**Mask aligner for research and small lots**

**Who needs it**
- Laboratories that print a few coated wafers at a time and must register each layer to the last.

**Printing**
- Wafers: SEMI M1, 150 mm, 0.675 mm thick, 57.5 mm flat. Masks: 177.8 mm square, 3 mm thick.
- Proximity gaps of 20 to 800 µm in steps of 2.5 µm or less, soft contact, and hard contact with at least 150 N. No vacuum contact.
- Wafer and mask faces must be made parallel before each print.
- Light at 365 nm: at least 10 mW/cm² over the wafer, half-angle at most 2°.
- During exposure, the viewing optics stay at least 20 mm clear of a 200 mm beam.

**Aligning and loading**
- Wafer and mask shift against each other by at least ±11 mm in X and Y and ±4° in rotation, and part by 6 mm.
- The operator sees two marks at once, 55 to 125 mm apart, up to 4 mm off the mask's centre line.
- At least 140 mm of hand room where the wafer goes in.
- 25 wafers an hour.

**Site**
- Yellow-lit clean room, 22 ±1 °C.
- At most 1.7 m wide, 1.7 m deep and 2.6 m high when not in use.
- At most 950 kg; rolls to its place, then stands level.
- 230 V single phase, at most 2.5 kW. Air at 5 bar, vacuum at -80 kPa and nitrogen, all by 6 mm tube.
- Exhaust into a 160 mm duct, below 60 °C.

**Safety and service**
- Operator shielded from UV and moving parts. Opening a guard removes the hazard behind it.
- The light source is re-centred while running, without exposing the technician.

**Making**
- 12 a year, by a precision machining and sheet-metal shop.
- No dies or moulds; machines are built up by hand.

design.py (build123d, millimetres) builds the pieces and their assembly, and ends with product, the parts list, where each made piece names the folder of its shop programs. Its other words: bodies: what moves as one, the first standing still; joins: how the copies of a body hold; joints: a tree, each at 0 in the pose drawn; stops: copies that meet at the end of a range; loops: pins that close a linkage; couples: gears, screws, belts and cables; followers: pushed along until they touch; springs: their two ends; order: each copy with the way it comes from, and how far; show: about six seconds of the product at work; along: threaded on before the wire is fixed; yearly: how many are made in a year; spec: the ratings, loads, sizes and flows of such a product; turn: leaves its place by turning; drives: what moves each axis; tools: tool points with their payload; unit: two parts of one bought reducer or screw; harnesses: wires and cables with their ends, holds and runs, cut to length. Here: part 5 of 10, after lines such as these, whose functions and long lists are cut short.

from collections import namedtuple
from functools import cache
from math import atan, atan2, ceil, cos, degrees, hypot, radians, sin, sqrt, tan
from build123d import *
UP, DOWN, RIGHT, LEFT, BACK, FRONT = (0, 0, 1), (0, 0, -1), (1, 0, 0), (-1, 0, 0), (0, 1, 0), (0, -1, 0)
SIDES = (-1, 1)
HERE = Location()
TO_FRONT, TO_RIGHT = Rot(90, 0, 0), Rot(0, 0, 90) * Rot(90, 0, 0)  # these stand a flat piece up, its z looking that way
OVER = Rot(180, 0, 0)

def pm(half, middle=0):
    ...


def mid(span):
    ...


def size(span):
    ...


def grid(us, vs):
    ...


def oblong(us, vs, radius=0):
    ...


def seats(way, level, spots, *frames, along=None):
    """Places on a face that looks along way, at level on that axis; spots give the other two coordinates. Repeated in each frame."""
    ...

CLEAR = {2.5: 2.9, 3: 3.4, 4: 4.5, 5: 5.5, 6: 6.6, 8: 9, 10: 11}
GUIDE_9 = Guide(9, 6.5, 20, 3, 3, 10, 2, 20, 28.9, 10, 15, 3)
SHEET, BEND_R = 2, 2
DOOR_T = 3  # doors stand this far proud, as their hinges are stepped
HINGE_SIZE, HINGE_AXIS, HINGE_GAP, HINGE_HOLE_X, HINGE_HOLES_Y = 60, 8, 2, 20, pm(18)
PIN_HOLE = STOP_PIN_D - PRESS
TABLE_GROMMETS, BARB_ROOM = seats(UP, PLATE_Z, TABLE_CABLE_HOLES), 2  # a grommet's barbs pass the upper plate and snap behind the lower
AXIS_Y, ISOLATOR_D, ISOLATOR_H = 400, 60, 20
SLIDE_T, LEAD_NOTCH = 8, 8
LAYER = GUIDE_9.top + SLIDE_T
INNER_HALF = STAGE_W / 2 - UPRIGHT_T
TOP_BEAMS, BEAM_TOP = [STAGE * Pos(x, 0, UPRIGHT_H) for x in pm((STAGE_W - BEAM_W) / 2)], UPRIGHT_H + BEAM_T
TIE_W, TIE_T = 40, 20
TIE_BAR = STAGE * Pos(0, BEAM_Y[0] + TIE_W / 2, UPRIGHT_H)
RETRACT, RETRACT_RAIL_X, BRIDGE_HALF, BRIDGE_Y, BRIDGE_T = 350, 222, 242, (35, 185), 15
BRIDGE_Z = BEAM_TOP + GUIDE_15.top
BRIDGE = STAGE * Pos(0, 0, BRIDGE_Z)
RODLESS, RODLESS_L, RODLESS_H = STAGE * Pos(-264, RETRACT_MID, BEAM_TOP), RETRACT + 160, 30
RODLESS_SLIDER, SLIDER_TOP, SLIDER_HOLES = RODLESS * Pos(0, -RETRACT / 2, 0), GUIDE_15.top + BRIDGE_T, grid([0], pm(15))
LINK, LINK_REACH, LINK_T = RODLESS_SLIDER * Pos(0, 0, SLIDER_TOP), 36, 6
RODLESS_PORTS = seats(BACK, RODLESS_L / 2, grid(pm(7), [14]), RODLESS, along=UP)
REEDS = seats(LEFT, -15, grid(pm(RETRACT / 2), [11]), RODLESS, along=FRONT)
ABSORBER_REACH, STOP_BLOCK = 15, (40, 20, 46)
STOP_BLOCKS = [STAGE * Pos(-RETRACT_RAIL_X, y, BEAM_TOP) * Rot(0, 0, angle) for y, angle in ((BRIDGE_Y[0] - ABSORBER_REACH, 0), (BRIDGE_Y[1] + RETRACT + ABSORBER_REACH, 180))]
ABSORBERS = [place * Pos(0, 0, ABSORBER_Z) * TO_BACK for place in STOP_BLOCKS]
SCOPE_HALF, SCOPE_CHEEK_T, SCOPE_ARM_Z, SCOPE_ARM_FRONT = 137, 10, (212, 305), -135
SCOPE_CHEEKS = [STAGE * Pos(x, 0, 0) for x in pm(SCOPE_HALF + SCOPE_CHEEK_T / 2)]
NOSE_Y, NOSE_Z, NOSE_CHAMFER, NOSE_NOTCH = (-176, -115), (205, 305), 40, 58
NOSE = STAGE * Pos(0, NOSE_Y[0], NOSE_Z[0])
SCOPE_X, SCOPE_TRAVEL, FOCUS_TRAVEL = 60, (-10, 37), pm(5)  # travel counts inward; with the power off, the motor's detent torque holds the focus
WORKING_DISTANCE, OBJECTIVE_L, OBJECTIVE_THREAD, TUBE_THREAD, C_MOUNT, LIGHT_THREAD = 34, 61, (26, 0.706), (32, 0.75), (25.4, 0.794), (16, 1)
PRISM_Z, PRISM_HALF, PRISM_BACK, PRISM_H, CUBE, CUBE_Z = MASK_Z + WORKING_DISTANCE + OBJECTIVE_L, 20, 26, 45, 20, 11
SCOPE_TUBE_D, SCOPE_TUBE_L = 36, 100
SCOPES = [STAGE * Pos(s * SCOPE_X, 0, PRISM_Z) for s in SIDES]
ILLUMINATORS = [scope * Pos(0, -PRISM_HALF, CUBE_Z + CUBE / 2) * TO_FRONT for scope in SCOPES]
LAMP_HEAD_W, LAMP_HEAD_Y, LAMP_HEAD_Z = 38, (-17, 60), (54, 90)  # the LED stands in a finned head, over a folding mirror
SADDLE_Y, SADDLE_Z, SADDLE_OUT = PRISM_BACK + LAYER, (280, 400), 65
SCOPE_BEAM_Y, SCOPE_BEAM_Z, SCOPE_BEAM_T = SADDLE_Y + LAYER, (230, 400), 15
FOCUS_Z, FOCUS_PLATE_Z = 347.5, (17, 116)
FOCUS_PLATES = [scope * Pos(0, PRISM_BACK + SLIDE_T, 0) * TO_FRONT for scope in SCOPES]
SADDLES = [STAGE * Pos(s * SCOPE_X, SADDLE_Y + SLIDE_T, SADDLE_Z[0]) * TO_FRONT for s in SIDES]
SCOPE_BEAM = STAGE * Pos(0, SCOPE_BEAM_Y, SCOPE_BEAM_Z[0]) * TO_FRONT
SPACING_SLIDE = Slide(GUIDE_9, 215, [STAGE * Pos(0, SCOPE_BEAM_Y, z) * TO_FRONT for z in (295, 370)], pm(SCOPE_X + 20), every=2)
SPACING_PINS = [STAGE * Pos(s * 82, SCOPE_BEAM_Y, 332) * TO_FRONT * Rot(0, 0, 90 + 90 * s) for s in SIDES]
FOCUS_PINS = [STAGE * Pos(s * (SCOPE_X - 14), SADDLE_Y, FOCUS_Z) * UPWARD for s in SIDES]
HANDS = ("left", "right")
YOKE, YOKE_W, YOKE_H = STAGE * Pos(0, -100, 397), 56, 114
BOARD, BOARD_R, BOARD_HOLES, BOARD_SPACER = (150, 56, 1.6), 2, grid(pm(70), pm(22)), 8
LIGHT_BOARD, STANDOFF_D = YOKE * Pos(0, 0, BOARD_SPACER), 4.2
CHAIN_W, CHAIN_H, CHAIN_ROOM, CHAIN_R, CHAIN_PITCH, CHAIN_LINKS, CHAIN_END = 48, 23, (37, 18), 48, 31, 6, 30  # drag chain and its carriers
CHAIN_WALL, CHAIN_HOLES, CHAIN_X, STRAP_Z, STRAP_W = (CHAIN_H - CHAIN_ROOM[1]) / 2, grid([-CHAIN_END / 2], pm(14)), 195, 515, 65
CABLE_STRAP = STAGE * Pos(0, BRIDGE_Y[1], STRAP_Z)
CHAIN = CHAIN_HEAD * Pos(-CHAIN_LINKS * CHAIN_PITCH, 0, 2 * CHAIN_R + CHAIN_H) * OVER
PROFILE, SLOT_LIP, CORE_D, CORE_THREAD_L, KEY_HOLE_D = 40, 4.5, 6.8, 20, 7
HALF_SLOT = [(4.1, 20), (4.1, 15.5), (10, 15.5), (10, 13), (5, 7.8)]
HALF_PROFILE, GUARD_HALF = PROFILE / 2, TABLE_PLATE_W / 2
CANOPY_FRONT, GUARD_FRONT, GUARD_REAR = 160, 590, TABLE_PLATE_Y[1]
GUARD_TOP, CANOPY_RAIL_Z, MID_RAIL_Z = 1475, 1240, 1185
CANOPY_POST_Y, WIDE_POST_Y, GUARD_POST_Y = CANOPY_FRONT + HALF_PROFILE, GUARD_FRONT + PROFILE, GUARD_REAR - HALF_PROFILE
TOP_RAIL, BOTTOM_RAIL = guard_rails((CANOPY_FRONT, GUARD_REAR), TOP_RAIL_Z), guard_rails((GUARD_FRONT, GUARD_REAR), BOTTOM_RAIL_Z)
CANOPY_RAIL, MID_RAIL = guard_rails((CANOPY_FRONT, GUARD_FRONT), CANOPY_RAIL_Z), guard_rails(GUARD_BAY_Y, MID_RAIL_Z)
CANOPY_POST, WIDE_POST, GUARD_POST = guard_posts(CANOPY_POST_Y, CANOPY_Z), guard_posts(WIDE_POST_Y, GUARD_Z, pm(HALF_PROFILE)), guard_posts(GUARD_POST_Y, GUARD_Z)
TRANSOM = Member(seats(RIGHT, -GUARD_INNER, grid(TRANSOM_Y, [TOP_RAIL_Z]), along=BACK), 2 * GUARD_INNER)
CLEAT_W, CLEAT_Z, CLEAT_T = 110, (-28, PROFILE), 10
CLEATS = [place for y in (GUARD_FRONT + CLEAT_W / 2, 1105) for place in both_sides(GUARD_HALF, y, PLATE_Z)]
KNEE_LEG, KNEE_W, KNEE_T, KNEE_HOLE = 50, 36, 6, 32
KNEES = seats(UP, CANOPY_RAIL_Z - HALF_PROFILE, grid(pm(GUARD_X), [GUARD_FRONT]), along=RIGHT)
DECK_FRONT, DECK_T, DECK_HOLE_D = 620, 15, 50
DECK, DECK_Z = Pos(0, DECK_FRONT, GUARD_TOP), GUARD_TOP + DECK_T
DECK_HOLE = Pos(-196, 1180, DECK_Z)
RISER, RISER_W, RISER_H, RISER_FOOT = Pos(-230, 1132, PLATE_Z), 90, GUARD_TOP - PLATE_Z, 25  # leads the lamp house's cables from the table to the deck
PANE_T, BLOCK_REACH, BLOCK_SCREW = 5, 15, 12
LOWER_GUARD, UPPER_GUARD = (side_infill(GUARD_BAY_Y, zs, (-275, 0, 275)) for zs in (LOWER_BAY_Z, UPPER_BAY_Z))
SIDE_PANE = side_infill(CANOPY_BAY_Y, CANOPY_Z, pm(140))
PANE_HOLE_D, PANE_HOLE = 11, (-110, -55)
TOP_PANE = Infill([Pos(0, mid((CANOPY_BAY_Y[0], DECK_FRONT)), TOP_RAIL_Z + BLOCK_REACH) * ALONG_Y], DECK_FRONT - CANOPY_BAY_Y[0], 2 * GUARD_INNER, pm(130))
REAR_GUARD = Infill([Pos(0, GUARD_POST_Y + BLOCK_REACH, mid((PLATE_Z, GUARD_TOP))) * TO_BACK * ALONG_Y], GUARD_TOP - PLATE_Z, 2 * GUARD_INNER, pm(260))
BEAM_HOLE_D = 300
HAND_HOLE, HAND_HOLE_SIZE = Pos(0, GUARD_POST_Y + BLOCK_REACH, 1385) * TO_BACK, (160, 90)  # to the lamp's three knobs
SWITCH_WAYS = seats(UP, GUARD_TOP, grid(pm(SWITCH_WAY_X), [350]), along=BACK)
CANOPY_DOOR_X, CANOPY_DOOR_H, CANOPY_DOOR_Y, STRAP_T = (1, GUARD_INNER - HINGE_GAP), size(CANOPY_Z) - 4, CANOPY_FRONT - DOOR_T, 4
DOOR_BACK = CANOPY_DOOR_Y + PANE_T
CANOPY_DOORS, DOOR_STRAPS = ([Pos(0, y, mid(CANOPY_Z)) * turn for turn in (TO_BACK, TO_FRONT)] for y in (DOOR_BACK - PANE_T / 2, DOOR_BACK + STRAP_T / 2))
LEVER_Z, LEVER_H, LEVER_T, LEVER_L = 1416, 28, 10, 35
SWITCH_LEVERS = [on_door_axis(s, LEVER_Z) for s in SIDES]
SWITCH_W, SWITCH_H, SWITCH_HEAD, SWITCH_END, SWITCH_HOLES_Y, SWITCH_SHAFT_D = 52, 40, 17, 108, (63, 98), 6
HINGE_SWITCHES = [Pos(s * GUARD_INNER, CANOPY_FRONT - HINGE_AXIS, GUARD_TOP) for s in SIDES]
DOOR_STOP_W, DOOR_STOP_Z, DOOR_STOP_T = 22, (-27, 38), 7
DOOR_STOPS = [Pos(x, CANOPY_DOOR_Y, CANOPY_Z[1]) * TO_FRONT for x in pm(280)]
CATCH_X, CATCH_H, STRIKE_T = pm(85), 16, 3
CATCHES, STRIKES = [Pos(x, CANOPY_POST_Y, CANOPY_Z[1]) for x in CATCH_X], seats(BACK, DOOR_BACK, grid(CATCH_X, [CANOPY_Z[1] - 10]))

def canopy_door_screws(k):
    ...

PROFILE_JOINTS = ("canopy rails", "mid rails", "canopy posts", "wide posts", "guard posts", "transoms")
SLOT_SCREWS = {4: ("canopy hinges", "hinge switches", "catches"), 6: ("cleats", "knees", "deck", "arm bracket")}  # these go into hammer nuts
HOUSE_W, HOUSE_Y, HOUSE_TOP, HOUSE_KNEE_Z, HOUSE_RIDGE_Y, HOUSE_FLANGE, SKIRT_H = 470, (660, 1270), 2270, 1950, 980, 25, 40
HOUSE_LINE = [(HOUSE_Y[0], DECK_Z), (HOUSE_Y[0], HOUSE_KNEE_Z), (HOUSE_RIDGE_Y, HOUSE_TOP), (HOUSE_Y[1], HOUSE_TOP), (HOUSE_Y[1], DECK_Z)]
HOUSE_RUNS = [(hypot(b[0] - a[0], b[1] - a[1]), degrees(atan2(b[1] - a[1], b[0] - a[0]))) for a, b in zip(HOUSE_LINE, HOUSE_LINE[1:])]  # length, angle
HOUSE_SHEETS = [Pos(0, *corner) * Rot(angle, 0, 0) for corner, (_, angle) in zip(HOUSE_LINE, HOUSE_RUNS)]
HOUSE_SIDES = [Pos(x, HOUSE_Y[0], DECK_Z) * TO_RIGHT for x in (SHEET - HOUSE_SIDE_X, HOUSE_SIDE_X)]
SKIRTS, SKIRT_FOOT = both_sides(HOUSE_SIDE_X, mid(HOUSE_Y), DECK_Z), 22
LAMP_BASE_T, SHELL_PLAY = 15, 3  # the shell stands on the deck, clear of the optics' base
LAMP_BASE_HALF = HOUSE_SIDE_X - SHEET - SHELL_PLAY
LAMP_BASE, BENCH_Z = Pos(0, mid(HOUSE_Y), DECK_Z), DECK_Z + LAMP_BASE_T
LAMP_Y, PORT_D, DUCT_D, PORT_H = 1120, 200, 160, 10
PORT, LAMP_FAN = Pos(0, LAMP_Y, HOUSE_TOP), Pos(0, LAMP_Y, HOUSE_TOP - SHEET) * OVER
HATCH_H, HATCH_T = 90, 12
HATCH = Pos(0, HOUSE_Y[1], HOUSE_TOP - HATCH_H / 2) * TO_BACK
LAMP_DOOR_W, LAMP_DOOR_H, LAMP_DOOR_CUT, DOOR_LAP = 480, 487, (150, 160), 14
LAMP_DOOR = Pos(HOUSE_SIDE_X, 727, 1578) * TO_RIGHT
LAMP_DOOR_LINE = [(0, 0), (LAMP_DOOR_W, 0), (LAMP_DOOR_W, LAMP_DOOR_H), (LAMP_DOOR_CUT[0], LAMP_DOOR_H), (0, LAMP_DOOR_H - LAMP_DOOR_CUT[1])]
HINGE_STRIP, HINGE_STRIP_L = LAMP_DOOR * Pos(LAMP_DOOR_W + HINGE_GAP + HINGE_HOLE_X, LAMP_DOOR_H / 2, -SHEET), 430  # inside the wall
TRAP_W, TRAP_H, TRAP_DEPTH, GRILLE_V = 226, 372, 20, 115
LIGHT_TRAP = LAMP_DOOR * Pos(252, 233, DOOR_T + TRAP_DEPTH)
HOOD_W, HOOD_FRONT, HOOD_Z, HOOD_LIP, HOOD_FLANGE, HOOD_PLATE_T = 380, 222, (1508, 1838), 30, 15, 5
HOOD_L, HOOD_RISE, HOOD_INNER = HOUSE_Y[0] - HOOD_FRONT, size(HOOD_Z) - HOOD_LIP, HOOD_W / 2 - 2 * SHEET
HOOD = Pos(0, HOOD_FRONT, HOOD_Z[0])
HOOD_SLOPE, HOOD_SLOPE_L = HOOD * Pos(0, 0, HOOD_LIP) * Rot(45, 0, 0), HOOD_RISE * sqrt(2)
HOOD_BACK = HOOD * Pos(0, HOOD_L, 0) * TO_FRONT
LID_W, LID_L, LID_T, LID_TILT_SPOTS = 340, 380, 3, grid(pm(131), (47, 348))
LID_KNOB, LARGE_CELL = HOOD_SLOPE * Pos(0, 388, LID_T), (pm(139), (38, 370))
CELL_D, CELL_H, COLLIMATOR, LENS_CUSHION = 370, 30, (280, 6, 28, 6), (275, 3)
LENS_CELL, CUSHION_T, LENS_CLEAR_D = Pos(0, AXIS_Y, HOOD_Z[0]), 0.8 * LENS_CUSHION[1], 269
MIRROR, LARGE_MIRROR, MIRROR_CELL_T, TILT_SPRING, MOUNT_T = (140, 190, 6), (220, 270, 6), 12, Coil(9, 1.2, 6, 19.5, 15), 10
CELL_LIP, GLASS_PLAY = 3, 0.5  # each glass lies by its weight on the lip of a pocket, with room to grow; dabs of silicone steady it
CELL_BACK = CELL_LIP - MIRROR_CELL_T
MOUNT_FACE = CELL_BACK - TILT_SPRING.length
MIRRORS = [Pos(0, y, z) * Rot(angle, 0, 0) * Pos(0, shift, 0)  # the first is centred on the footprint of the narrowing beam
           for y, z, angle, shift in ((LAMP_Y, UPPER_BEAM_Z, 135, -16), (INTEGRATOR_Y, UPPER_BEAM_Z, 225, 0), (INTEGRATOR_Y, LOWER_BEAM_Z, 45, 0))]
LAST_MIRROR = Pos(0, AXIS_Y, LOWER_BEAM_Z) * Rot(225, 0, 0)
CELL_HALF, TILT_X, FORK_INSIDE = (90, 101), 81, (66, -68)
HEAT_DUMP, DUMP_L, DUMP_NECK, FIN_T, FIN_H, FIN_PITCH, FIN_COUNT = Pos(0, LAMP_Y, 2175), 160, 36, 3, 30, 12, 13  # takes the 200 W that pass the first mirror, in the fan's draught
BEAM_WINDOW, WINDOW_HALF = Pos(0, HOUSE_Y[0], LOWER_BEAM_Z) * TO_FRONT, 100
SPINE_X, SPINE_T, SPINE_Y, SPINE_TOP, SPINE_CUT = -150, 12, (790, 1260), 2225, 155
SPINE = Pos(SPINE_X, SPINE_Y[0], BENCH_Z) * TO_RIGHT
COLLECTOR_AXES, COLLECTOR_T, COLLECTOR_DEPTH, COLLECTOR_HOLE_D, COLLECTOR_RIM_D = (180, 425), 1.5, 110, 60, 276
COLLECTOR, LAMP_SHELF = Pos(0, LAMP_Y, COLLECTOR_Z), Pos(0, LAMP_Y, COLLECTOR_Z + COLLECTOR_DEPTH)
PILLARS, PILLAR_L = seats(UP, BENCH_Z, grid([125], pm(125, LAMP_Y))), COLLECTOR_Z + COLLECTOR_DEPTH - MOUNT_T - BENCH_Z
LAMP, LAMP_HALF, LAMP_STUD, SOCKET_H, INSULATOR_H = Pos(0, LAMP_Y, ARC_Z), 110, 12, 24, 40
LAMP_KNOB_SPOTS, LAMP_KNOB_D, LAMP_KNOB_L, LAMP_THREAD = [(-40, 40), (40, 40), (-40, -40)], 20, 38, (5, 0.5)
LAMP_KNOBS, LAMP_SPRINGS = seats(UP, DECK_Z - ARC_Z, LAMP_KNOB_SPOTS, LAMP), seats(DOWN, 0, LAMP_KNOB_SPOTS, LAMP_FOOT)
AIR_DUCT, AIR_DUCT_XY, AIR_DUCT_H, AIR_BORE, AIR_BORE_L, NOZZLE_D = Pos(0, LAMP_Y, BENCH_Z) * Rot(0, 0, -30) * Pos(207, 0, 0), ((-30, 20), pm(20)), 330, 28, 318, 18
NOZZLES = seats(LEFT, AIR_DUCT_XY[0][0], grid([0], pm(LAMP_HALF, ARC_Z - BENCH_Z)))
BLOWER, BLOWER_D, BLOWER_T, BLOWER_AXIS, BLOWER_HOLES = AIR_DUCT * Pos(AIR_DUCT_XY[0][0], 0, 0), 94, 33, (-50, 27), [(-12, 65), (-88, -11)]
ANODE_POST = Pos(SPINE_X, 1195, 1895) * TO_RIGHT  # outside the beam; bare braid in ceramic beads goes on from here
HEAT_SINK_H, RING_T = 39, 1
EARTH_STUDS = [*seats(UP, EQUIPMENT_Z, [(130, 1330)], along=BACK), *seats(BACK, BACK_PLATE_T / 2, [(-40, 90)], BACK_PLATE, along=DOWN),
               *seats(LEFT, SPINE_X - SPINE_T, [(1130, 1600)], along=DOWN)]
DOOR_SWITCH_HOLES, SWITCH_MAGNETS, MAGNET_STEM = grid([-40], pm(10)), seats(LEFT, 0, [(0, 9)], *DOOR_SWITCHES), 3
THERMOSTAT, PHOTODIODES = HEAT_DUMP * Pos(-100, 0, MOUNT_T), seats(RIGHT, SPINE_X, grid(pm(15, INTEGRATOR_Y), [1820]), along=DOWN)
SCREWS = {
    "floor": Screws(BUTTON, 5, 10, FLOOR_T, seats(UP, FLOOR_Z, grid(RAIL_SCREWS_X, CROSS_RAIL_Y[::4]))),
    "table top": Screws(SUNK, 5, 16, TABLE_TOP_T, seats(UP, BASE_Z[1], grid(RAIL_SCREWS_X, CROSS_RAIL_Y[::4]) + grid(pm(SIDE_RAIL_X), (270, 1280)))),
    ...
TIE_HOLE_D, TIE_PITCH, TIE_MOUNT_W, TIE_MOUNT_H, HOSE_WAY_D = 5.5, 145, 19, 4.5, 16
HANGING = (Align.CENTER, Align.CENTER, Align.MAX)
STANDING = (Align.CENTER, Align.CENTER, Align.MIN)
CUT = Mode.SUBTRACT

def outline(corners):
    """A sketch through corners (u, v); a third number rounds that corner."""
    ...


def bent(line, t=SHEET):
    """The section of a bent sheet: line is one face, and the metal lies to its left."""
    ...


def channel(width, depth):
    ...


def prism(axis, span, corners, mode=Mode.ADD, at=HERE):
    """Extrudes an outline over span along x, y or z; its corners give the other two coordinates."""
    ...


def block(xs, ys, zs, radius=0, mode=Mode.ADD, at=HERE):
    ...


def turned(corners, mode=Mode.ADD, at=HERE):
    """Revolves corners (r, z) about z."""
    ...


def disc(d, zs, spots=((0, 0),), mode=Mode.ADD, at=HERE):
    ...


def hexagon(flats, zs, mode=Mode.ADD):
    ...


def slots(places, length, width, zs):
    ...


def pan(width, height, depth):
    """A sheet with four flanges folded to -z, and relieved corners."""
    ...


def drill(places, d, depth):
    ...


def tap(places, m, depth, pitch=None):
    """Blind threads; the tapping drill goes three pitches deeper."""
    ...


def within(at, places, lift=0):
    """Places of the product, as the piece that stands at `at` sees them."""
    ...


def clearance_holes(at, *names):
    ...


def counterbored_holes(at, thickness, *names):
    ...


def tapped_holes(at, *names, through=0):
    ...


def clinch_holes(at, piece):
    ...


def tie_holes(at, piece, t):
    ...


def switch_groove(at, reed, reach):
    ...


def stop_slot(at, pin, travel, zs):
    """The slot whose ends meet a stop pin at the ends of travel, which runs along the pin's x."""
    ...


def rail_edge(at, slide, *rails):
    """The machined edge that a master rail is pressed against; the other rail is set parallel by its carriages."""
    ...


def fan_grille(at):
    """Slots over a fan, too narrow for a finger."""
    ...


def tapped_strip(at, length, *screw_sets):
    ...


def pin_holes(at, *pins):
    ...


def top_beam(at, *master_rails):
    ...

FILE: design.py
def make_left_top_beam():
    return top_beam(TOP_BEAMS[0], 0)


def make_right_top_beam():
    return top_beam(TOP_BEAMS[1])


def make_tie_bar():
    with BuildPart() as bar:
        block(pm(INNER_HALF - 1), pm(TIE_W / 2), (-TIE_T, 0))
        counterbored_holes(TIE_BAR, TIE_T, "tie bar")
    return bar.part


def make_rodless_barrel():
    end = RODLESS_L / 2
    with BuildPart() as barrel:
        prism("y", pm(end), [(-15, 0), (15, 0), (15, 22), (8, 22), (11, RODLESS_H), (-11, RODLESS_H), (-8, 22), (-15, 22)])
        for y in pm(end - 15):
            block(pm(15), pm(15, y), (0, RODLESS_H))
        drill(within(RODLESS, RODLESS_PORTS), 5, 6)  # M5 ports
        switch_groove(RODLESS, REEDS[0], RODLESS_L)
        clearance_holes(RODLESS, "rodless")
    return barrel.part


def make_rodless_slider():
    with BuildPart() as slider:
        prism("y", pm(50), [(-15, 22.1), (-8.15, 22.1), (-11.15, RODLESS_H + 0.1), (11.15, RODLESS_H + 0.1), (8.15, 22.1), (15, 22.1), (15, SLIDER_TOP), (-15, SLIDER_TOP)])
        disc(5, (SLIDER_TOP - 8, SLIDER_TOP), SLIDER_HOLES, CUT)
    return slider.part


def make_drive_link():
    with BuildPart() as link:
        block((-12, LINK_REACH + 10), pm(24), (0, LINK_T), 4)
        clearance_holes(LINK, "link")
    return link.part


def make_stop_block():
    width, t, height = STOP_BLOCK
    with BuildPart() as stop_block:
        block(pm(width / 2), (-t, 0), (0, height))
        drill(within(STOP_BLOCKS[0], ABSORBERS[:1]), 10, t)  # M10 x 1
        counterbored_holes(STOP_BLOCKS[0], height, "stop blocks")
    return stop_block.part


def make_shock_absorber():
    with BuildPart() as absorber:
        disc(10, (-32, ABSORBER_REACH - 4))
        disc(8, (ABSORBER_REACH - 4, ABSORBER_REACH))
        hexagon(13, (-STOP_BLOCK[1] - 3, -STOP_BLOCK[1]))  # lock nut
    return absorber.part


def make_bridge():
    with BuildPart() as bridge:
        block(pm(BRIDGE_HALF), BRIDGE_Y, (0, BRIDGE_T), 4)
        block(pm(90), pm(25, 130), (0, BRIDGE_T), 15, CUT)  # cable way
        counterbored_holes(BRIDGE, BRIDGE_T, "bridge", "scope cheeks")
        tapped_holes(BRIDGE, "link", through=BRIDGE_T)
    return bridge.part

# ---------------------------------------------------------------- microscopes
def make_scope_cheek():
    (low, high), (front, rear), xs = SCOPE_ARM_Z, BRIDGE_Y, pm(SCOPE_CHEEK_T / 2)
    with BuildPart() as cheek:
        prism("x", xs, [(SCOPE_ARM_FRONT, low), (100, low), (rear, 330, 20), (rear, BRIDGE_Z), (front, BRIDGE_Z), (front, high, 12), (SCOPE_ARM_FRONT, high)])
        prism("x", xs, [(-112, 222, 6), (-70, 222, 6), (-70, 278, 18), (-112, 278, 18)], CUT)
        clearance_holes(SCOPE_CHEEKS[0], "scope beam", "nose", "scope handles")
        tapped_holes(SCOPE_CHEEKS[0], "yoke", through=SCOPE_CHEEK_T)
        tapped_holes(SCOPE_CHEEKS[0], "scope cheeks", "cable strap")
        tie_holes(SCOPE_CHEEKS[0], "Scope cheek", SCOPE_CHEEK_T)
    return cheek.part


def make_scope_nose():
    depth, height = size(NOSE_Y), size(NOSE_Z)
    knee = height - NOSE_CHAMFER
    with BuildPart() as nose:
        prism("x", pm(SCOPE_HALF), [(0, 0), (depth, 0), (depth, height), (NOSE_CHAMFER, height), (0, knee)])
        prism("y", (8, depth), oblong(pm(SCOPE_HALF - 22), (8, knee - 6), 12), CUT)
        for x in pm(SCOPE_X):  # ways for the illuminators' leads, and for a key
            left, right = pm(NOSE_NOTCH / 2, x)
            prism("y", (0, depth), [(left, knee + 4, 12), (right, knee + 4, 12), (right, height), (left, height)], CUT)
            drill(seats(FRONT, 0, [(x, 26)]), 12, 8)
        tapped_holes(NOSE, "nose")
    return nose.part


def make_scope_beam():
    with BuildPart() as beam:
        block(pm(SCOPE_HALF), (0, size(SCOPE_BEAM_Z)), (-SCOPE_BEAM_T, 0))
        rail_edge(SCOPE_BEAM, SPACING_SLIDE, 0)
        drill(within(SCOPE_BEAM, SPACING_PINS), PIN_HOLE, SCOPE_BEAM_T)
        tapped_holes(SCOPE_BEAM, "scope beam", "spacing rails", "left scope bracket", "right scope bracket")
    return beam.part


def saddle(k):
    at, hand = SADDLES[k], HANDS[k]
    with BuildPart() as plate:
        block(sorted((-SIDES[k] * PRISM_HALF, SIDES[k] * SADDLE_OUT)), (0, size(SADDLE_Z)), (0, SLIDE_T))
        stop_slot(at, SPACING_PINS[k], SCOPE_TRAVEL, (GUIDE_9.top, LAYER))
        pin_holes(at, FOCUS_PINS[k])
        counterbored_holes(at, SLIDE_T, f"{hand} saddle")
        tapped_holes(at, f"{hand} focus rail", f"{hand} focus bracket", f"{hand} scope tab", through=SLIDE_T)
    return plate.part


def make_left_saddle():
    return saddle(0)


def make_right_saddle():
    return saddle(1)


def focus_plate(k):
    at, hand = FOCUS_PLATES[k], HANDS[k]
    with BuildPart() as plate:
        block(pm(PRISM_HALF), FOCUS_PLATE_Z, (0, SLIDE_T))
        stop_slot(at, FOCUS_PINS[k], FOCUS_TRAVEL, (GUIDE_9.top, LAYER))
        counterbored_holes(at, SLIDE_T, f"{hand} focus plate", f"{hand} prism block")
        tapped_holes(at, f"{hand} focus tab", through=SLIDE_T)
    return plate.part


def make_left_focus_plate():
    return focus_plate(0)


def make_right_focus_plate():
    return focus_plate(1)


def make_prism_block():
    with BuildPart() as body:
        block(pm(PRISM_HALF), (-PRISM_HALF, PRISM_BACK), (0, PRISM_H))
        disc(18, (0, CUBE_Z), mode=CUT)
        disc(30, (CUBE_Z, PRISM_H), mode=CUT)
        tap([OVER], OBJECTIVE_THREAD[0], 6.5, OBJECTIVE_THREAD[1])
        tap([Pos(0, 0, PRISM_H)], TUBE_THREAD[0], 9, TUBE_THREAD[1])
        drill(within(SCOPES[0], ILLUMINATORS[:1]), LIGHT_THREAD[0], PRISM_HALF)
        tapped_holes(SCOPES[0], "left prism block")
    return body.part


def make_scope_tube():
    r, top, spigot, mount = SCOPE_TUBE_D / 2, SCOPE_TUBE_L, TUBE_THREAD[0] / 2, C_MOUNT[0] / 2
    with BuildPart() as tube:  # C-mount at the top
        turned([(12.55, -7), (spigot, -7), (spigot, -1.5), (spigot - 0.6, -1.5), (spigot - 0.6, 0), (r, 0), (r, top), (mount - 0.6, top), (mount - 0.6, top + 1.2),
                (mount, top + 1.2), (mount, top + 4), (10, top + 4), (10, 0), (12.55, 0)])
    return tube.part


def make_lens(d, edge, crown, land=0.5):
    r = d / 2
    with BuildPart() as lens:
        with BuildSketch(Plane.XZ):
            with BuildLine():
                Polyline((0, crown), (0, 0), (r, 0), (r, edge), (r - land, edge))
                TangentArc((0, crown), (r - land, edge), tangent=(1, 0))
            make_face()
        revolve(axis=Axis.Z)
    return lens.part


def make_objective():
    with BuildPart() as objective:
        turned([(0, 1 - OBJECTIVE_L), (9, 1 - OBJECTIVE_L), (9, -OBJECTIVE_L), (12, -OBJECTIVE_L), (16, 4 - OBJECTIVE_L), (16, -12), (17, -12), (17, 0),
                (OBJECTIVE_THREAD[0] / 2, 0), (OBJECTIVE_THREAD[0] / 2, 5), (0, 5)])
    return objective.part


def make_camera():
    with BuildPart() as camera:
        disc(29, (0, 12))
        block(pm(14.6), pm(14.6), (12, 54), 2)
        disc(C_MOUNT[0], (0, 6), mode=CUT)
    return camera.part


def make_illuminator():
    with BuildPart() as light:
        turned([(0, -4.5), (LIGHT_THREAD[0] / 2, -4.5), (LIGHT_THREAD[0] / 2, 0), (11, 0), (11, LAMP_HEAD_Z[0]), (0, LAMP_HEAD_Z[0])])
        prism("y", LAMP_HEAD_Y, oblong(pm(LAMP_HEAD_W / 2), LAMP_HEAD_Z, 3))
        with Locations((0, LAMP_HEAD_Y[1], mid(LAMP_HEAD_Z))), GridLocations(6, 0, 5, 1):
            Box(3, 30, size(LAMP_HEAD_Z), mode=CUT)
    return light.part


def make_board_yoke():
    with BuildPart() as yoke:
        prism("y", pm(YOKE_W / 2), channel(2 * (SCOPE_HALF + SCOPE_CHEEK_T + SHEET), YOKE_H))
        clearance_holes(YOKE, "yoke")
        disc(STANDOFF_D, (-SHEET, 0), BOARD_HOLES, CUT)
    return yoke.part


def make_light_board():
    length, width, t = BOARD
    with BuildPart() as board:
        block(pm(length / 2), pm(width / 2), (0, t), BOARD_R)
        disc(3.2, (0, t), BOARD_HOLES, CUT)
    return board.part


def make_cable_strap():
    with BuildPart() as strap:
        prism("x", (-SCOPE_HALF - 15, CHAIN_X + CHAIN_W / 2), bent([(0, 28), (0, 0), (STRAP_W, 0)]))
        block((SCOPE_HALF + 20, INNER_HALF), (0, SHEET + BEND_R + 1), (0, 28), mode=CUT)  # passes under the top beam
        clearance_holes(CABLE_STRAP, "cable strap")
        tapped_holes(CABLE_STRAP, "chain head", through=SHEET)
        tie_holes(CABLE_STRAP, "Cable strap", SHEET)
    return strap.part


def make_chain_tray():
    wall = INNER_HALF - CHAIN_X
    with BuildPart() as tray:
        prism("x", (-2 * CHAIN_END, CHAIN_LINKS * CHAIN_PITCH + 10), bent([(-CHAIN_W / 2 - 4, -SHEET), (wall, -SHEET), (wall, 48)]))
        clearance_holes(CHAIN, "chain tray")
        tapped_holes(CHAIN, "chain", through=SHEET)
        tie_holes(CHAIN, "Chain tray", SHEET)
    return tray.part


def chain_end():
    block((-CHAIN_END, 0), pm(CHAIN_W / 2), (0, CHAIN_H))
    block((-CHAIN_END, 0), pm(CHAIN_ROOM[0] / 2), (CHAIN_WALL, CHAIN_H), mode=CUT)
    disc(CLEAR[4], (0, CHAIN_WALL), CHAIN_HOLES, CUT)


def make_chain_head():
    with BuildPart() as head:
        chain_end()
    return head.part


def make_drag_chain():
    run, axis_z = CHAIN_LINKS * CHAIN_PITCH, CHAIN_R + CHAIN_H / 2
    bend = Pos(run, 0, axis_z)
    links = [Pos(CHAIN_PITCH * (k + 0.5), 0, 0) for k in range(CHAIN_LINKS)] + [bend * Rot(0, -angle, 0) * Pos(0, 0, -axis_z) for angle in range(18, 180, 36)]
    with BuildPart() as chain:
        for (width, height), mode in (((CHAIN_W, CHAIN_H), Mode.ADD), (CHAIN_ROOM, CUT)):
            section = oblong(pm(width / 2), pm(height / 2, CHAIN_H / 2))
            prism("x", (0, run), section, mode)
            revolve(Plane.YZ.offset(run) * outline(section), Axis(bend.position, FRONT), 180, mode=mode)
        chain_end()
        with Locations(*[link * Pos(0, 0, CHAIN_H / 2) for link in links]):
            Box(CHAIN_PITCH / 2, CHAIN_ROOM[0], 1.5 * CHAIN_H, mode=CUT)  # windows between the cross bars
        for way in (FRONT, BACK):
            drill(seats(way, way[1] * CHAIN_W / 2, [(0, CHAIN_H / 2)], *links), 10, 0.8)  # the links' pins
    return chain.part


# ---------------------------------------------------------------- guard frame
def profile_section(member):
    slot, end = [(-u, v) for u, v in HALF_SLOT] + HALF_SLOT[::-1], member.cores[-1]
    with BuildSketch(mode=Mode.PRIVATE) as section:
        RectangleRounded(PROFILE, PROFILE + 2 * end, 3)
        with Locations(Pos(0, end), Pos(0, -end) * Rot(0, 0, 180), *[Pos(0, y) * Rot(0, 0, angle) for y in member.cores for angle in pm(90)]):
            Polygon(*slot, align=None, mode=CUT)
        with Locations(*grid([0], member.cores)):
            Circle(CORE_D / 2, mode=CUT)
        with Locations(*grid(pm(15), pm(end + 15))):
            Circle(2.5, mode=CUT)
        if end:
            RectangleRounded(34, 14, 2, mode=CUT)
    return section.sketch


def profile(member):
    at = member.places[0]
    with BuildPart() as bar:
        extrude(profile_section(member), member.length, UP)
        drill(within(at, [seat for name in PROFILE_JOINTS for seat in SCREWS[name].seats], 2 * PROFILE), KEY_HOLE_D, 2 * PROFILE)
        tapped_holes(at, *PROFILE_JOINTS, through=CORE_THREAD_L)
    return bar.part


def make_top_rail():
    return profile(TOP_RAIL)


def make_bottom_rail():
    return profile(BOTTOM_RAIL)


def make_canopy_rail():
    return profile(CANOPY_RAIL)


def make_mid_rail():
    return profile(MID_RAIL)


def make_canopy_post():
    return profile(CANOPY_POST)


def make_wide_post():
    return profile(WIDE_POST)


def make_guard_post():
    return profile(GUARD_POST)


def make_transom():
    return profile(TRANSOM)


def hammer_head(neck):
    """It passes the slot's opening, and lies under the lips after a quarter turn."""
    turned([(0, -5), (7, -5), (9.5, -2.5), (9.5, 0), (3.8, 0), (3.8, neck), (0, neck)], at=Pos(0, 0, -SLOT_LIP))
    block(pm(3.9), pm(HALF_PROFILE), pm(HALF_PROFILE), mode=Mode.INTERSECT)


def make_hammer_nut(m):
    with BuildPart() as nut:
        hammer_head(2.2)
        drill([HERE], m, HALF_PROFILE)
    return nut.part


def nut_places(m):
    return [seat for name in SLOT_SCREWS[m] for seat in SCREWS[name].seats]


BLOCK_SEAT = seats(BACK, BLOCK_REACH, [(0, BLOCK_SCREW)])


def make_panel_block():
    with BuildPart() as holder:
        hammer_head(SLOT_LIP)
        block(pm(10), (-10, BLOCK_REACH), (0, 20), 2)
        drill(BLOCK_SEAT, 4, 12)
    return holder.part


def make_cleat():
    with BuildPart() as cleat:
        block(pm(CLEAT_W / 2), CLEAT_Z, (0, CLEAT_T), 4)
        clearance_holes(CLEATS[0], "frame feet", "cleats")
    return cleat.part


def make_knee():
    leg, t = -KNEE_LEG, -KNEE_T
    with BuildPart() as knee:
        prism("x", pm(KNEE_W / 2), [(0, 0), (leg, 0), (leg, t), (t, leg), (0, leg)])
        block(pm(KNEE_W / 2 - 4), (leg, t), (leg, t), mode=CUT)
        clearance_holes(KNEES[0], "knees")
    return knee.part


def make_deck():
    with BuildPart() as deck:
        block(pm(GUARD_HALF), (0, GUARD_REAR - DECK_FRONT), (0, DECK_T))
        drill(within(DECK, [DECK_HOLE]), DECK_HOLE_D, DECK_T)
        counterbored_holes(DECK, DECK_T, "deck")
        drill(within(DECK, LAMP_KNOBS), LAMP_KNOB_D + 6, DECK_T)
        tapped_holes(DECK, "lamp base", "riser head", "house", through=DECK_T)
    return deck.part


def make_cable_riser():
    with BuildPart() as riser:
        prism("x", pm(RISER_W / 2), bent([(-RISER_FOOT, 0), (0, 0), (0, RISER_H), (-RISER_FOOT, RISER_H)]))
        clearance_holes(RISER, "riser foot", "riser head")
        tie_holes(RISER, "Cable riser", SHEET)
    return riser.part


def infill_sheet(infill, t, fastened_by):
    block(pm(infill.width / 2 - 1), pm(infill.height / 2 - 1), (0, t), 2)
    clearance_holes(infill.places[0], fastened_by)


def make_lower_guard():
    with BuildPart() as panel:
        infill_sheet(LOWER_GUARD, SHEET, "guard panels")
    return panel.part


def make_upper_guard():
    with BuildPart() as panel:
        infill_sheet(UPPER_GUARD, SHEET, "guard panels")
    return panel.part


def make_rear_guard():
    with BuildPart() as panel:
        infill_sheet(REAR_GUARD, SHEET, "guard panels")
        block(pm(HAND_HOLE_SIZE[0] / 2), pm(HAND_HOLE_SIZE[1] / 2), (0, SHEET), 20, CUT, REAR_GUARD.places[0].inverse() * HAND_HOLE)
    return panel.part


def make_side_pane():
    with BuildPart() as pane:
        infill_sheet(SIDE_PANE, PANE_T, "panes")
        disc(PANE_HOLE_D, (0, PANE_T), [PANE_HOLE], CUT)
    return pane.part


def make_top_pane():
    with BuildPart() as pane:
        infill_sheet(TOP_PANE, PANE_T, "panes")
        drill(within(TOP_PANE.places[0], [Pos(0, AXIS_Y, GUARD_TOP)]), BEAM_HOLE_D, PANE_T)
        slots(within(TOP_PANE.places[0], SWITCH_WAYS), 60, HOSE_WAY_D, (-PANE_T, 0))
    return pane.part


def make_canopy_door():
    with BuildPart() as door:
        block(CANOPY_DOOR_X, pm(CANOPY_DOOR_H / 2), pm(PANE_T / 2), 2)
        clearance_holes(CANOPY_DOORS[1], *canopy_door_screws(1))
    return door.part


def make_door_strap():
    x, y = CANOPY_DOOR_X[1] - 7, CANOPY_DOOR_H / 2 - 2
    with BuildPart() as strap:
        prism("z", pm(STRAP_T / 2), [(x - 22, -y, 2), (x, -y, 2), (x, y, 2), (x - 56, y, 2), (x - 56, y - 26, 2), (x - 22, y - 26, 4)])
        tapped_holes(DOOR_STRAPS[1], "right door hinges", "right door lever", "right door stop", through=STRAP_T)
    return strap.part


def make_door_stop():
    low, high = DOOR_STOP_Z
    with BuildPart() as door_stop:
        prism("x", pm(DOOR_STOP_W / 2), [(low, 0), (0, 0), (0, -DOOR_T), (high, -DOOR_T), (high, DOOR_STOP_T), (low, DOOR_STOP_T)])
        clearance_holes(DOOR_STOPS[1], "right door stop")
    return door_stop.part


def make_switch_lever():
    with BuildPart() as lever:
        prism("y", pm(LEVER_H / 2), [(-LEVER_L, DOOR_T), (LEVER_T / 2, DOOR_T, 3), (LEVER_T / 2, DOOR_T + LEVER_T, 3), (-LEVER_L, DOOR_T + LEVER_T)])
        disc(SWITCH_SHAFT_D, pm(LEVER_H / 2), mode=CUT, at=Pos(0, 0, HINGE_AXIS) * TO_FRONT)
        clearance_holes(SWITCH_LEVERS[1], "right door lever")
    return lever.part


def make_hinge_switch():
    with BuildPart() as switch:
        block(pm(SWITCH_W / 2), (SWITCH_HEAD, SWITCH_END), (0, SWITCH_H), 3)
        for place in HINGE_SWITCHES:
            counterbored_holes(place, SWITCH_H, "hinge switches")
    return switch.part


def make_switch_head():
    with BuildPart() as head:
        block(pm(HALF_PROFILE), pm(SWITCH_HEAD), (0, SWITCH_H + 2), 6)
        chamfer(head.edges().group_by(Axis.Z)[-1], 4)
        disc(SWITCH_SHAFT_D + 0.08, (0, 30.05), mode=CUT)
    return head.part


def make_switch_shaft():
    with BuildPart() as shaft:
        disc(SWITCH_SHAFT_D + 0.03, (LEVER_Z - LEVER_H / 2 - GUARD_TOP, 30))  # knurled end
    return shaft.part


def make_door_catch():
    with BuildPart() as catch:
        block(pm(20), (DOOR_BACK + STRIKE_T - CANOPY_POST_Y, 10), (-CATCH_H, 0), 2)
        for x in pm(15):  # ribs in the slot
            block(pm(4, x), pm(4), (0, 2))
        drill(within(CATCHES[0], [STRIKES[0] * OVER]), 6, STRIKE_T + 1)
        clearance_holes(CATCHES[0], "catches")
    return catch.part


# ---------------------------------------------------------------- lamp house
def house_channel(k):
    """One face of the shell, with a flange over each side sheet; the flanges are mitred where two faces meet."""
    length, angle = HOUSE_RUNS[k]
    start, end = (tan(radians(abs(HOUSE_RUNS[j][1] - angle) / 2)) for j in (max(k - 1, 0), min(k + 1, 3)))
    bend = SHEET + BEND_R
    prism("y", (bend * start, length - bend * end), channel(HOUSE_W, HOUSE_FLANGE))
    prism("x", pm(HOUSE_W), [(0, 0), (HOUSE_FLANGE * start, -HOUSE_FLANGE), (length - HOUSE_FLANGE * end, -HOUSE_FLANGE), (length, 0)], Mode.INTERSECT)
    block(pm(HOUSE_W / 2 - bend), (SHEET * start, length - SHEET * end), (-SHEET, 0))


def beam_window(at):
    block(pm(WINDOW_HALF), pm(WINDOW_HALF), pm(HOOD_PLATE_T), 20, CUT, at.inverse() * BEAM_WINDOW)


def make_house_front():
    with BuildPart() as sheet:
        house_channel(0)
        beam_window(HOUSE_SHEETS[0])
        clearance_holes(HOUSE_SHEETS[0], "hood")
    return sheet.part


def make_house_slope():
    with BuildPart() as sheet:
        house_channel(1)
    return sheet.part


def make_house_roof():
    with BuildPart() as sheet:
        house_channel(2)
        fan_grille(HOUSE_SHEETS[2].inverse() * PORT)
        clearance_holes(HOUSE_SHEETS[2], "lamp fan", "port")
    return sheet.part


def make_house_back():
    with BuildPart() as sheet:
        house_channel(3)
        block(pm(160), pm(HATCH_H / 2 - 12), pm(SHEET), 8, CUT, HOUSE_SHEETS[3].inverse() * HATCH)  # for cleaning fan and heat dump
        clinch_holes(HOUSE_SHEETS[3], "House back")
    return sheet.part


def inset(corners, amount, zs, mode=Mode.ADD, at=HERE):
    """Extrudes what lies amount inside an outline."""
    with BuildSketch(mode=Mode.PRIVATE) as sketch:
        add(outline(corners))
        offset(amount=-amount, kind=Kind.INTERSECTION)
    extrude(at * Pos(0, 0, zs[0]) * sketch.sketch, size(zs), UP, mode=mode)


def house_side():
    bend = SHEET + BEND_R
    inset([(y - HOUSE_Y[0], z - DECK_Z or -bend) for y, z in reversed(HOUSE_LINE)], bend, (-SHEET, 0))


def make_left_house_side():
    with BuildPart() as side:
        house_side()
    return side.part


def make_right_house_side():
    at = HOUSE_SIDES[1]
    with BuildPart() as side:
        house_side()
        inset(LAMP_DOOR_LINE, DOOR_LAP, (-SHEET, 0), CUT, at.inverse() * LAMP_DOOR)
        clinch_holes(at, "Right house side")
        clearance_holes(at, "lamp hinges")
    return side.part


def make_hinge_strip():
    return tapped_strip(HINGE_STRIP, HINGE_STRIP_L, "lamp hinges")


def make_house_skirt():
    with BuildPart() as skirt:
        prism("x", pm(size(HOUSE_Y) / 2 - HOUSE_FLANGE - 0.5), bent([(0, SKIRT_FOOT), (0, 0), (SKIRT_H, 0)]))
        drill(within(SKIRTS[0], SCREWS["house"].seats, SHEET), 7, SHEET)  # wide, for the welded shell's scatter
    return skirt.part


def make_exhaust_port():
    with BuildPart() as port:
        turned(oblong((DUCT_D / 2, PORT_D / 2), (0, PORT_H)))  # socket for a 160 mm duct
        chamfer(port.edges().group_by(Axis.Z)[-1], 1)
        tapped_holes(PORT, "port", through=PORT_H)
    return port.part


def make_mirror_hatch():
    with BuildPart() as hatch:
        block(pm(HOUSE_W / 2), pm(HATCH_H / 2), (0, HATCH_T))
        counterbored_holes(HATCH, HATCH_T, "hatch")
        tap(within(HATCH, SWITCH_MAGNETS[1:]), 4, MAGNET_STEM + 2)
    return hatch.part


def make_lamp_door():
    with BuildPart() as door:
        prism("z", (0, DOOR_T), [(*corner, 3) for corner in LAMP_DOOR_LINE])
        slots([LAMP_DOOR.inverse() * LIGHT_TRAP * Pos(58, v) for v in range(-165, -40, 14)], 90, 9, (-TRAP_DEPTH - DOOR_T, 0))  # air inlet
        drill(within(LAMP_DOOR, SWITCH_MAGNETS[:1]), 4, DOOR_T)  # M4
        clearance_holes(LAMP_DOOR, "lamp handle")
        tapped_holes(LAMP_DOOR, "lamp door", through=DOOR_T)
    return door.part


def make_light_trap():
    with BuildPart() as trap:
        pan(TRAP_W, TRAP_H, TRAP_DEPTH)
        with Locations((0, GRILLE_V, 0)), GridLocations(13, 13, 14, 7):
            Cylinder(5, SHEET, align=HANGING, mode=CUT)
    return trap.part


def make_hood():
    height, back = size(HOOD_Z), 3  # the edge stands back from the slope's bends
    with BuildPart() as hood:
        prism("y", (0, HOOD_L), channel(HOOD_W - 2 * SHEET, height), at=Pos(0, 0, height))
        prism("x", pm(HOOD_W), [(0, HOOD_LIP - back - SHEET - BEND_R), (HOOD_RISE + back, height - SHEET - BEND_R), (HOOD_RISE + back, height), (0, height)], CUT)
    return hood.part


def make_hood_slope():
    xs, ys = LARGE_CELL
    with BuildPart() as slope:
        prism("y", (0, HOOD_SLOPE_L), channel(HOOD_W, HOOD_FLANGE))
        block(pm(xs[1] + 3), pm(size(ys) / 2 + 3, mid(ys)), (-SHEET, 0), 5, CUT)
        clinch_holes(HOOD_SLOPE, "Hood slope")
    return slope.part


def make_hood_lip():
    with BuildPart() as lip:
        block(pm(HOOD_INNER), (HOOD_PLATE_T, HOOD_LIP - SHEET), (-SHEET, 0))
    return lip.part


def make_hood_floor():
    with BuildPart() as floor:
        block(pm(HOOD_INNER), (0, HOOD_L - HOOD_PLATE_T), (0, HOOD_PLATE_T))
        disc(LENS_CLEAR_D, (0, HOOD_PLATE_T), [(0, AXIS_Y - HOOD_FRONT)], CUT)
        tapped_holes(HOOD, "lens cell", through=HOOD_PLATE_T)
    return floor.part


def make_hood_back():
    with BuildPart() as plate:
        block(pm(HOOD_INNER), (0, size(HOOD_Z) - SHEET), (0, HOOD_PLATE_T), BEND_R + 1)
        beam_window(HOOD_BACK)
        tapped_holes(HOOD_BACK, "hood", through=HOOD_PLATE_T)
    return plate.part


def make_hood_lid():
    with BuildPart() as lid:
        block(pm(LID_W / 2), pm(LID_L / 2, HOOD_SLOPE_L / 2), (0, LID_T), 3)
        drill(within(HOOD_SLOPE, [LID_KNOB]), CLEAR[5], LID_T)
        clearance_holes(HOOD_SLOPE, "lid", "last tilt")
    return lid.part


def make_lens_cell():
    seat, ledge = COLLIMATOR[0] / 2 + 0.15, -CUSHION_T - COLLIMATOR[1]
    with BuildPart() as cell:
        turned([(LENS_CLEAR_D / 2, -CELL_H), (CELL_D / 2 - 2, -CELL_H), (CELL_D / 2, 2 - CELL_H), (CELL_D / 2, 0), (seat, 0), (seat, ledge), (LENS_CLEAR_D / 2, ledge)])
        counterbored_holes(LENS_CELL, CELL_H, "lens cell")
    return cell.part


def make_lamp_base():
    with BuildPart() as base:
        block(pm(LAMP_BASE_HALF), pm(size(HOUSE_Y) / 2 - SHEET - SHELL_PLAY), (0, LAMP_BASE_T))
        drill(within(LAMP_BASE, [DECK_HOLE], LAMP_BASE_T), DECK_HOLE_D + BARB_ROOM, LAMP_BASE_T)
        drill(within(LAMP_BASE, PILLARS), 8, LAMP_BASE_T)  # M8
        drill(within(LAMP_BASE, LAMP_KNOBS, LAMP_BASE_T), 5.3, LAMP_BASE_T)
        drill(within(LAMP_BASE, LAMP_SPRINGS, TILT_SPRING.length), TILT_SPRING.outer + 1, TILT_SPRING.length)
        counterbored_holes(LAMP_BASE, LAMP_BASE_T, "lamp base", "spine", "air duct")
        tapped_holes(LAMP_BASE, "blower", "igniter", "baffle", through=LAMP_BASE_T)
    return base.part


def make_spine():
    length, height = size(SPINE_Y), SPINE_TOP - BENCH_Z
    with BuildPart() as spine:
        prism("z", (-SPINE_T, 0), [(0, 0), (length, 0), (length, height), (SPINE_CUT, height), (0, height - SPINE_CUT)])
        disc(DECK_HOLE_D, (-SPINE_T, 0), [(390, 120), (390, 340), (140, 400)], CUT)  # cable ways
        drill(within(SPINE, [ANODE_POST]), 8, SPINE_T)  # M8
        drill(within(SPINE, PHOTODIODES), 12, SPINE_T)  # M12 x 1
        clearance_holes(SPINE, "mounts", "shelves", "heat dump")
        tapped_holes(SPINE, "door switch", through=SPINE_T)
        tapped_holes(SPINE, "spine")
        drill(within(SPINE, EARTH_STUDS[2:]), 5, SPINE_T)  # M5
        tie_holes(SPINE, "Spine", SPINE_T)
    return spine.part


def make_mirror_mount():
    """A fork, open behind the glass."""
    (x, y), (inner, root) = CELL_HALF, FORK_INSIDE
    with BuildPart() as mount:
        prism("z", (MOUNT_FACE - MOUNT_T, MOUNT_FACE), [(SPINE_X, -y), (x, -y, 10), (x, 15, 10), (inner, 15, 4), (inner, root, 25), (-inner, root, 25), (-inner, 72, 4), (SPINE_X, 72)])
        tapped_holes(MIRRORS[0], "tilt 1", through=MOUNT_T)
        tapped_holes(MIRRORS[0], "mounts")
    return mount.part


def glass_pocket(glass, at=HERE):
    xs, ys = (pm(side / 2 + GLASS_PLAY) for side in glass[:2])
    block(xs, ys, (CELL_BACK, 0), mode=CUT, at=at)
    disc(8, (CELL_BACK, 0), grid(pm(xs[1] - 2), pm(ys[1] - 2)), CUT, at)  # corner reliefs
    block(pm(glass[0] / 2 - CELL_LIP), pm(glass[1] / 2 - CELL_LIP), (0, CELL_LIP), 6.5, CUT, at)


def make_mirror_cell():
    with BuildPart() as cell:
        block(*map(pm, CELL_HALF), (CELL_BACK, CELL_LIP), 3)
        glass_pocket(MIRROR)
        clearance_holes(MIRRORS[0], "tilt 1")
    return cell.part


def make_large_mirror_cell():
    with BuildPart() as cell:
        block(*LARGE_CELL, (-TILT_SPRING.length - MIRROR_CELL_T, -TILT_SPRING.length), 5)
        glass_pocket(LARGE_MIRROR, HOOD_SLOPE.inverse() * LAST_MIRROR)
        tapped_holes(HOOD_SLOPE, "last tilt", through=MIRROR_CELL_T)
    return cell.part


def make_heat_dump():
    x, y, neck = (FIN_PITCH * (FIN_COUNT - 1) + FIN_T) / 2, DUMP_L / 2, DUMP_NECK / 2
    with BuildPart() as dump:
        prism("z", (0, MOUNT_T), [(SPINE_X, -neck), (-x, -neck, 10), (-x, -y), (x, -y), (x, y), (-x, y), (-x, neck, 10), (SPINE_X, neck)])
        with Locations((0, 0, MOUNT_T)), GridLocations(FIN_PITCH, 0, FIN_COUNT, 1):
            Box(FIN_T, DUMP_L, FIN_H, align=STANDING)
        drill(within(HEAT_DUMP, [THERMOSTAT]), 4, MOUNT_T)  # M4
        tapped_holes(HEAT_DUMP, "heat dump")
    return dump.part


def make_lamp_shelf():
    half = COLLECTOR_RIM_D / 2 + 2
    with BuildPart() as shelf:
        block((SPINE_X, half), pm(half), (-MOUNT_T, 0))
        disc(250, (-MOUNT_T, 0), mode=CUT)
        clearance_holes(LAMP_SHELF, "pillars")
        tapped_holes(LAMP_SHELF, "collector", through=MOUNT_T)
        tapped_holes(LAMP_SHELF, "shelves")
    return shelf.part

def make_shelf_pillar():
    with BuildPart() as pillar:
        turned([(0, -12), (3.2, -12), (4, -11.2), (4, -2.5), (3.1, -2.5), (3.1, 0), (10, 0), (10, PILLAR_L), (0, PILLAR_L)])
        tapped_holes(PILLARS[0], "pillars")
    return pillar.part


def make_collector():
    (minor, major), t, depth = COLLECTOR_AXES, COLLECTOR_T, COLLECTOR_DEPTH
    with BuildPart() as collector:
        with BuildSketch(Plane.XZ) as section:
            with Locations((0, depth + t / 2)):
                Rectangle(COLLECTOR_RIM_D, t)
            with Locations((0, major)):
                Ellipse(minor + t, major + t)
                Ellipse(minor, major, mode=CUT)
            Polygon(*[corner[:2] for corner in oblong((COLLECTOR_HOLE_D / 2, COLLECTOR_RIM_D), (0, depth + t))], align=None, mode=Mode.INTERSECT)
            for level, radius in ((depth + t, 2 * t), (depth, t)):
                fillet(section.vertices().filter_by_position(Axis.Y, *pm(0.1, level)).sort_by(Axis.X)[0], radius)
        revolve(axis=Axis.Z)
        clearance_holes(COLLECTOR, "collector")
    return collector.part


def make_lamp_foot():
    with BuildPart() as foot:
        block(pm(50), pm(50), (0, MOUNT_T), 8)
        disc(8, (0, MOUNT_T), mode=CUT)  # M8
        disc(LAMP_THREAD[0], (0, MOUNT_T), LAMP_KNOB_SPOTS, CUT)  # M5 x 0.5
    return foot.part


def make_lamp_knob():
    r, head, neck = LAMP_THREAD[0] / 2, LAMP_KNOB_D / 2, -DECK_T - 7
    with BuildPart() as knob:
        turned([(0, neck - 10), (head, neck - 10, 1), (head, neck), (5, neck), (5, 0), (r, 0), (r, LAMP_KNOB_L), (0, LAMP_KNOB_L)])
    return knob.part


def make_air_duct():
    wall = -AIR_DUCT_XY[0][0]
    with BuildPart() as duct:
        block(*AIR_DUCT_XY, (0, AIR_DUCT_H))
        drill([OVER], AIR_BORE, AIR_BORE_L)
        drill(NOZZLES, NOZZLE_D, wall)
        drill(seats(LEFT, -wall, [(0, BLOWER_T / 2)]), AIR_BORE - 2, wall)
        tapped_holes(AIR_DUCT, "air duct")
    return duct.part


def make_blower():
    with BuildPart() as blower:
        disc(BLOWER_D, (0, BLOWER_T), [BLOWER_AXIS])
        block((BLOWER_AXIS[0], 0), pm(18), (0, BLOWER_T))
        disc(16, (0, BLOWER_T), BLOWER_HOLES)
        disc(BLOWER_D - 6, (3, BLOWER_T - 3), [BLOWER_AXIS], CUT)
        disc(56, (3, BLOWER_T), [BLOWER_AXIS], CUT)
        block((BLOWER_AXIS[0], 0), pm(15), (3, BLOWER_T - 3), mode=CUT)
        disc(CLEAR[4], (0, BLOWER_T), BLOWER_HOLES, CUT)
    return blower.part


def make_insulator():
    with BuildPart() as insulator:
        turned([(0, -9), (4, -9), (4, 0), (16, 0), (16, INSULATOR_H), (4, INSULATOR_H), (4, INSULATOR_H - 18), (0, INSULATOR_H - 18)])
        for z in (10, 20, 30):
            turned([(17, z - 4), (17, z + 4), (11, z)], CUT)
    return insulator.part


def make_lamp_socket():
    with BuildPart() as holder:
        turned([(0, -39), (3.2, -39), (4, -38.2), (4, -SOCKET_H - 2.5), (3.1, -SOCKET_H - 2.5), (3.1, -SOCKET_H), (18, -SOCKET_H), (18, -1), (17, 0), (0, 0)])
        tap([HERE], 8, LAMP_STUD + 2)
        tapped_holes(LAMP * Pos(0, 0, -LAMP_HALF), "lamp lugs")
    return holder.part


def make_lamp_heat_sink():
    with BuildPart() as sink:
        disc(40, (0, HEAT_SINK_H))
        for z in range(3, 36, 6):
            turned(oblong((10, 20), (z, z + 3)), CUT)
        tap([OVER], 8, LAMP_STUD + 2)
        tapped_holes(LAMP * Pos(0, 0, LAMP_HALF), "lamp lugs")
    return sink.part


def make_arc_lamp():
    with BuildPart() as lamp:
        Sphere(20)
        disc(13, pm(LAMP_HALF))
        disc(8, pm(LAMP_HALF + LAMP_STUD))
        for z in pm(LAMP_HALF - 15):
            disc(20, pm(15, z))
    return lamp.part
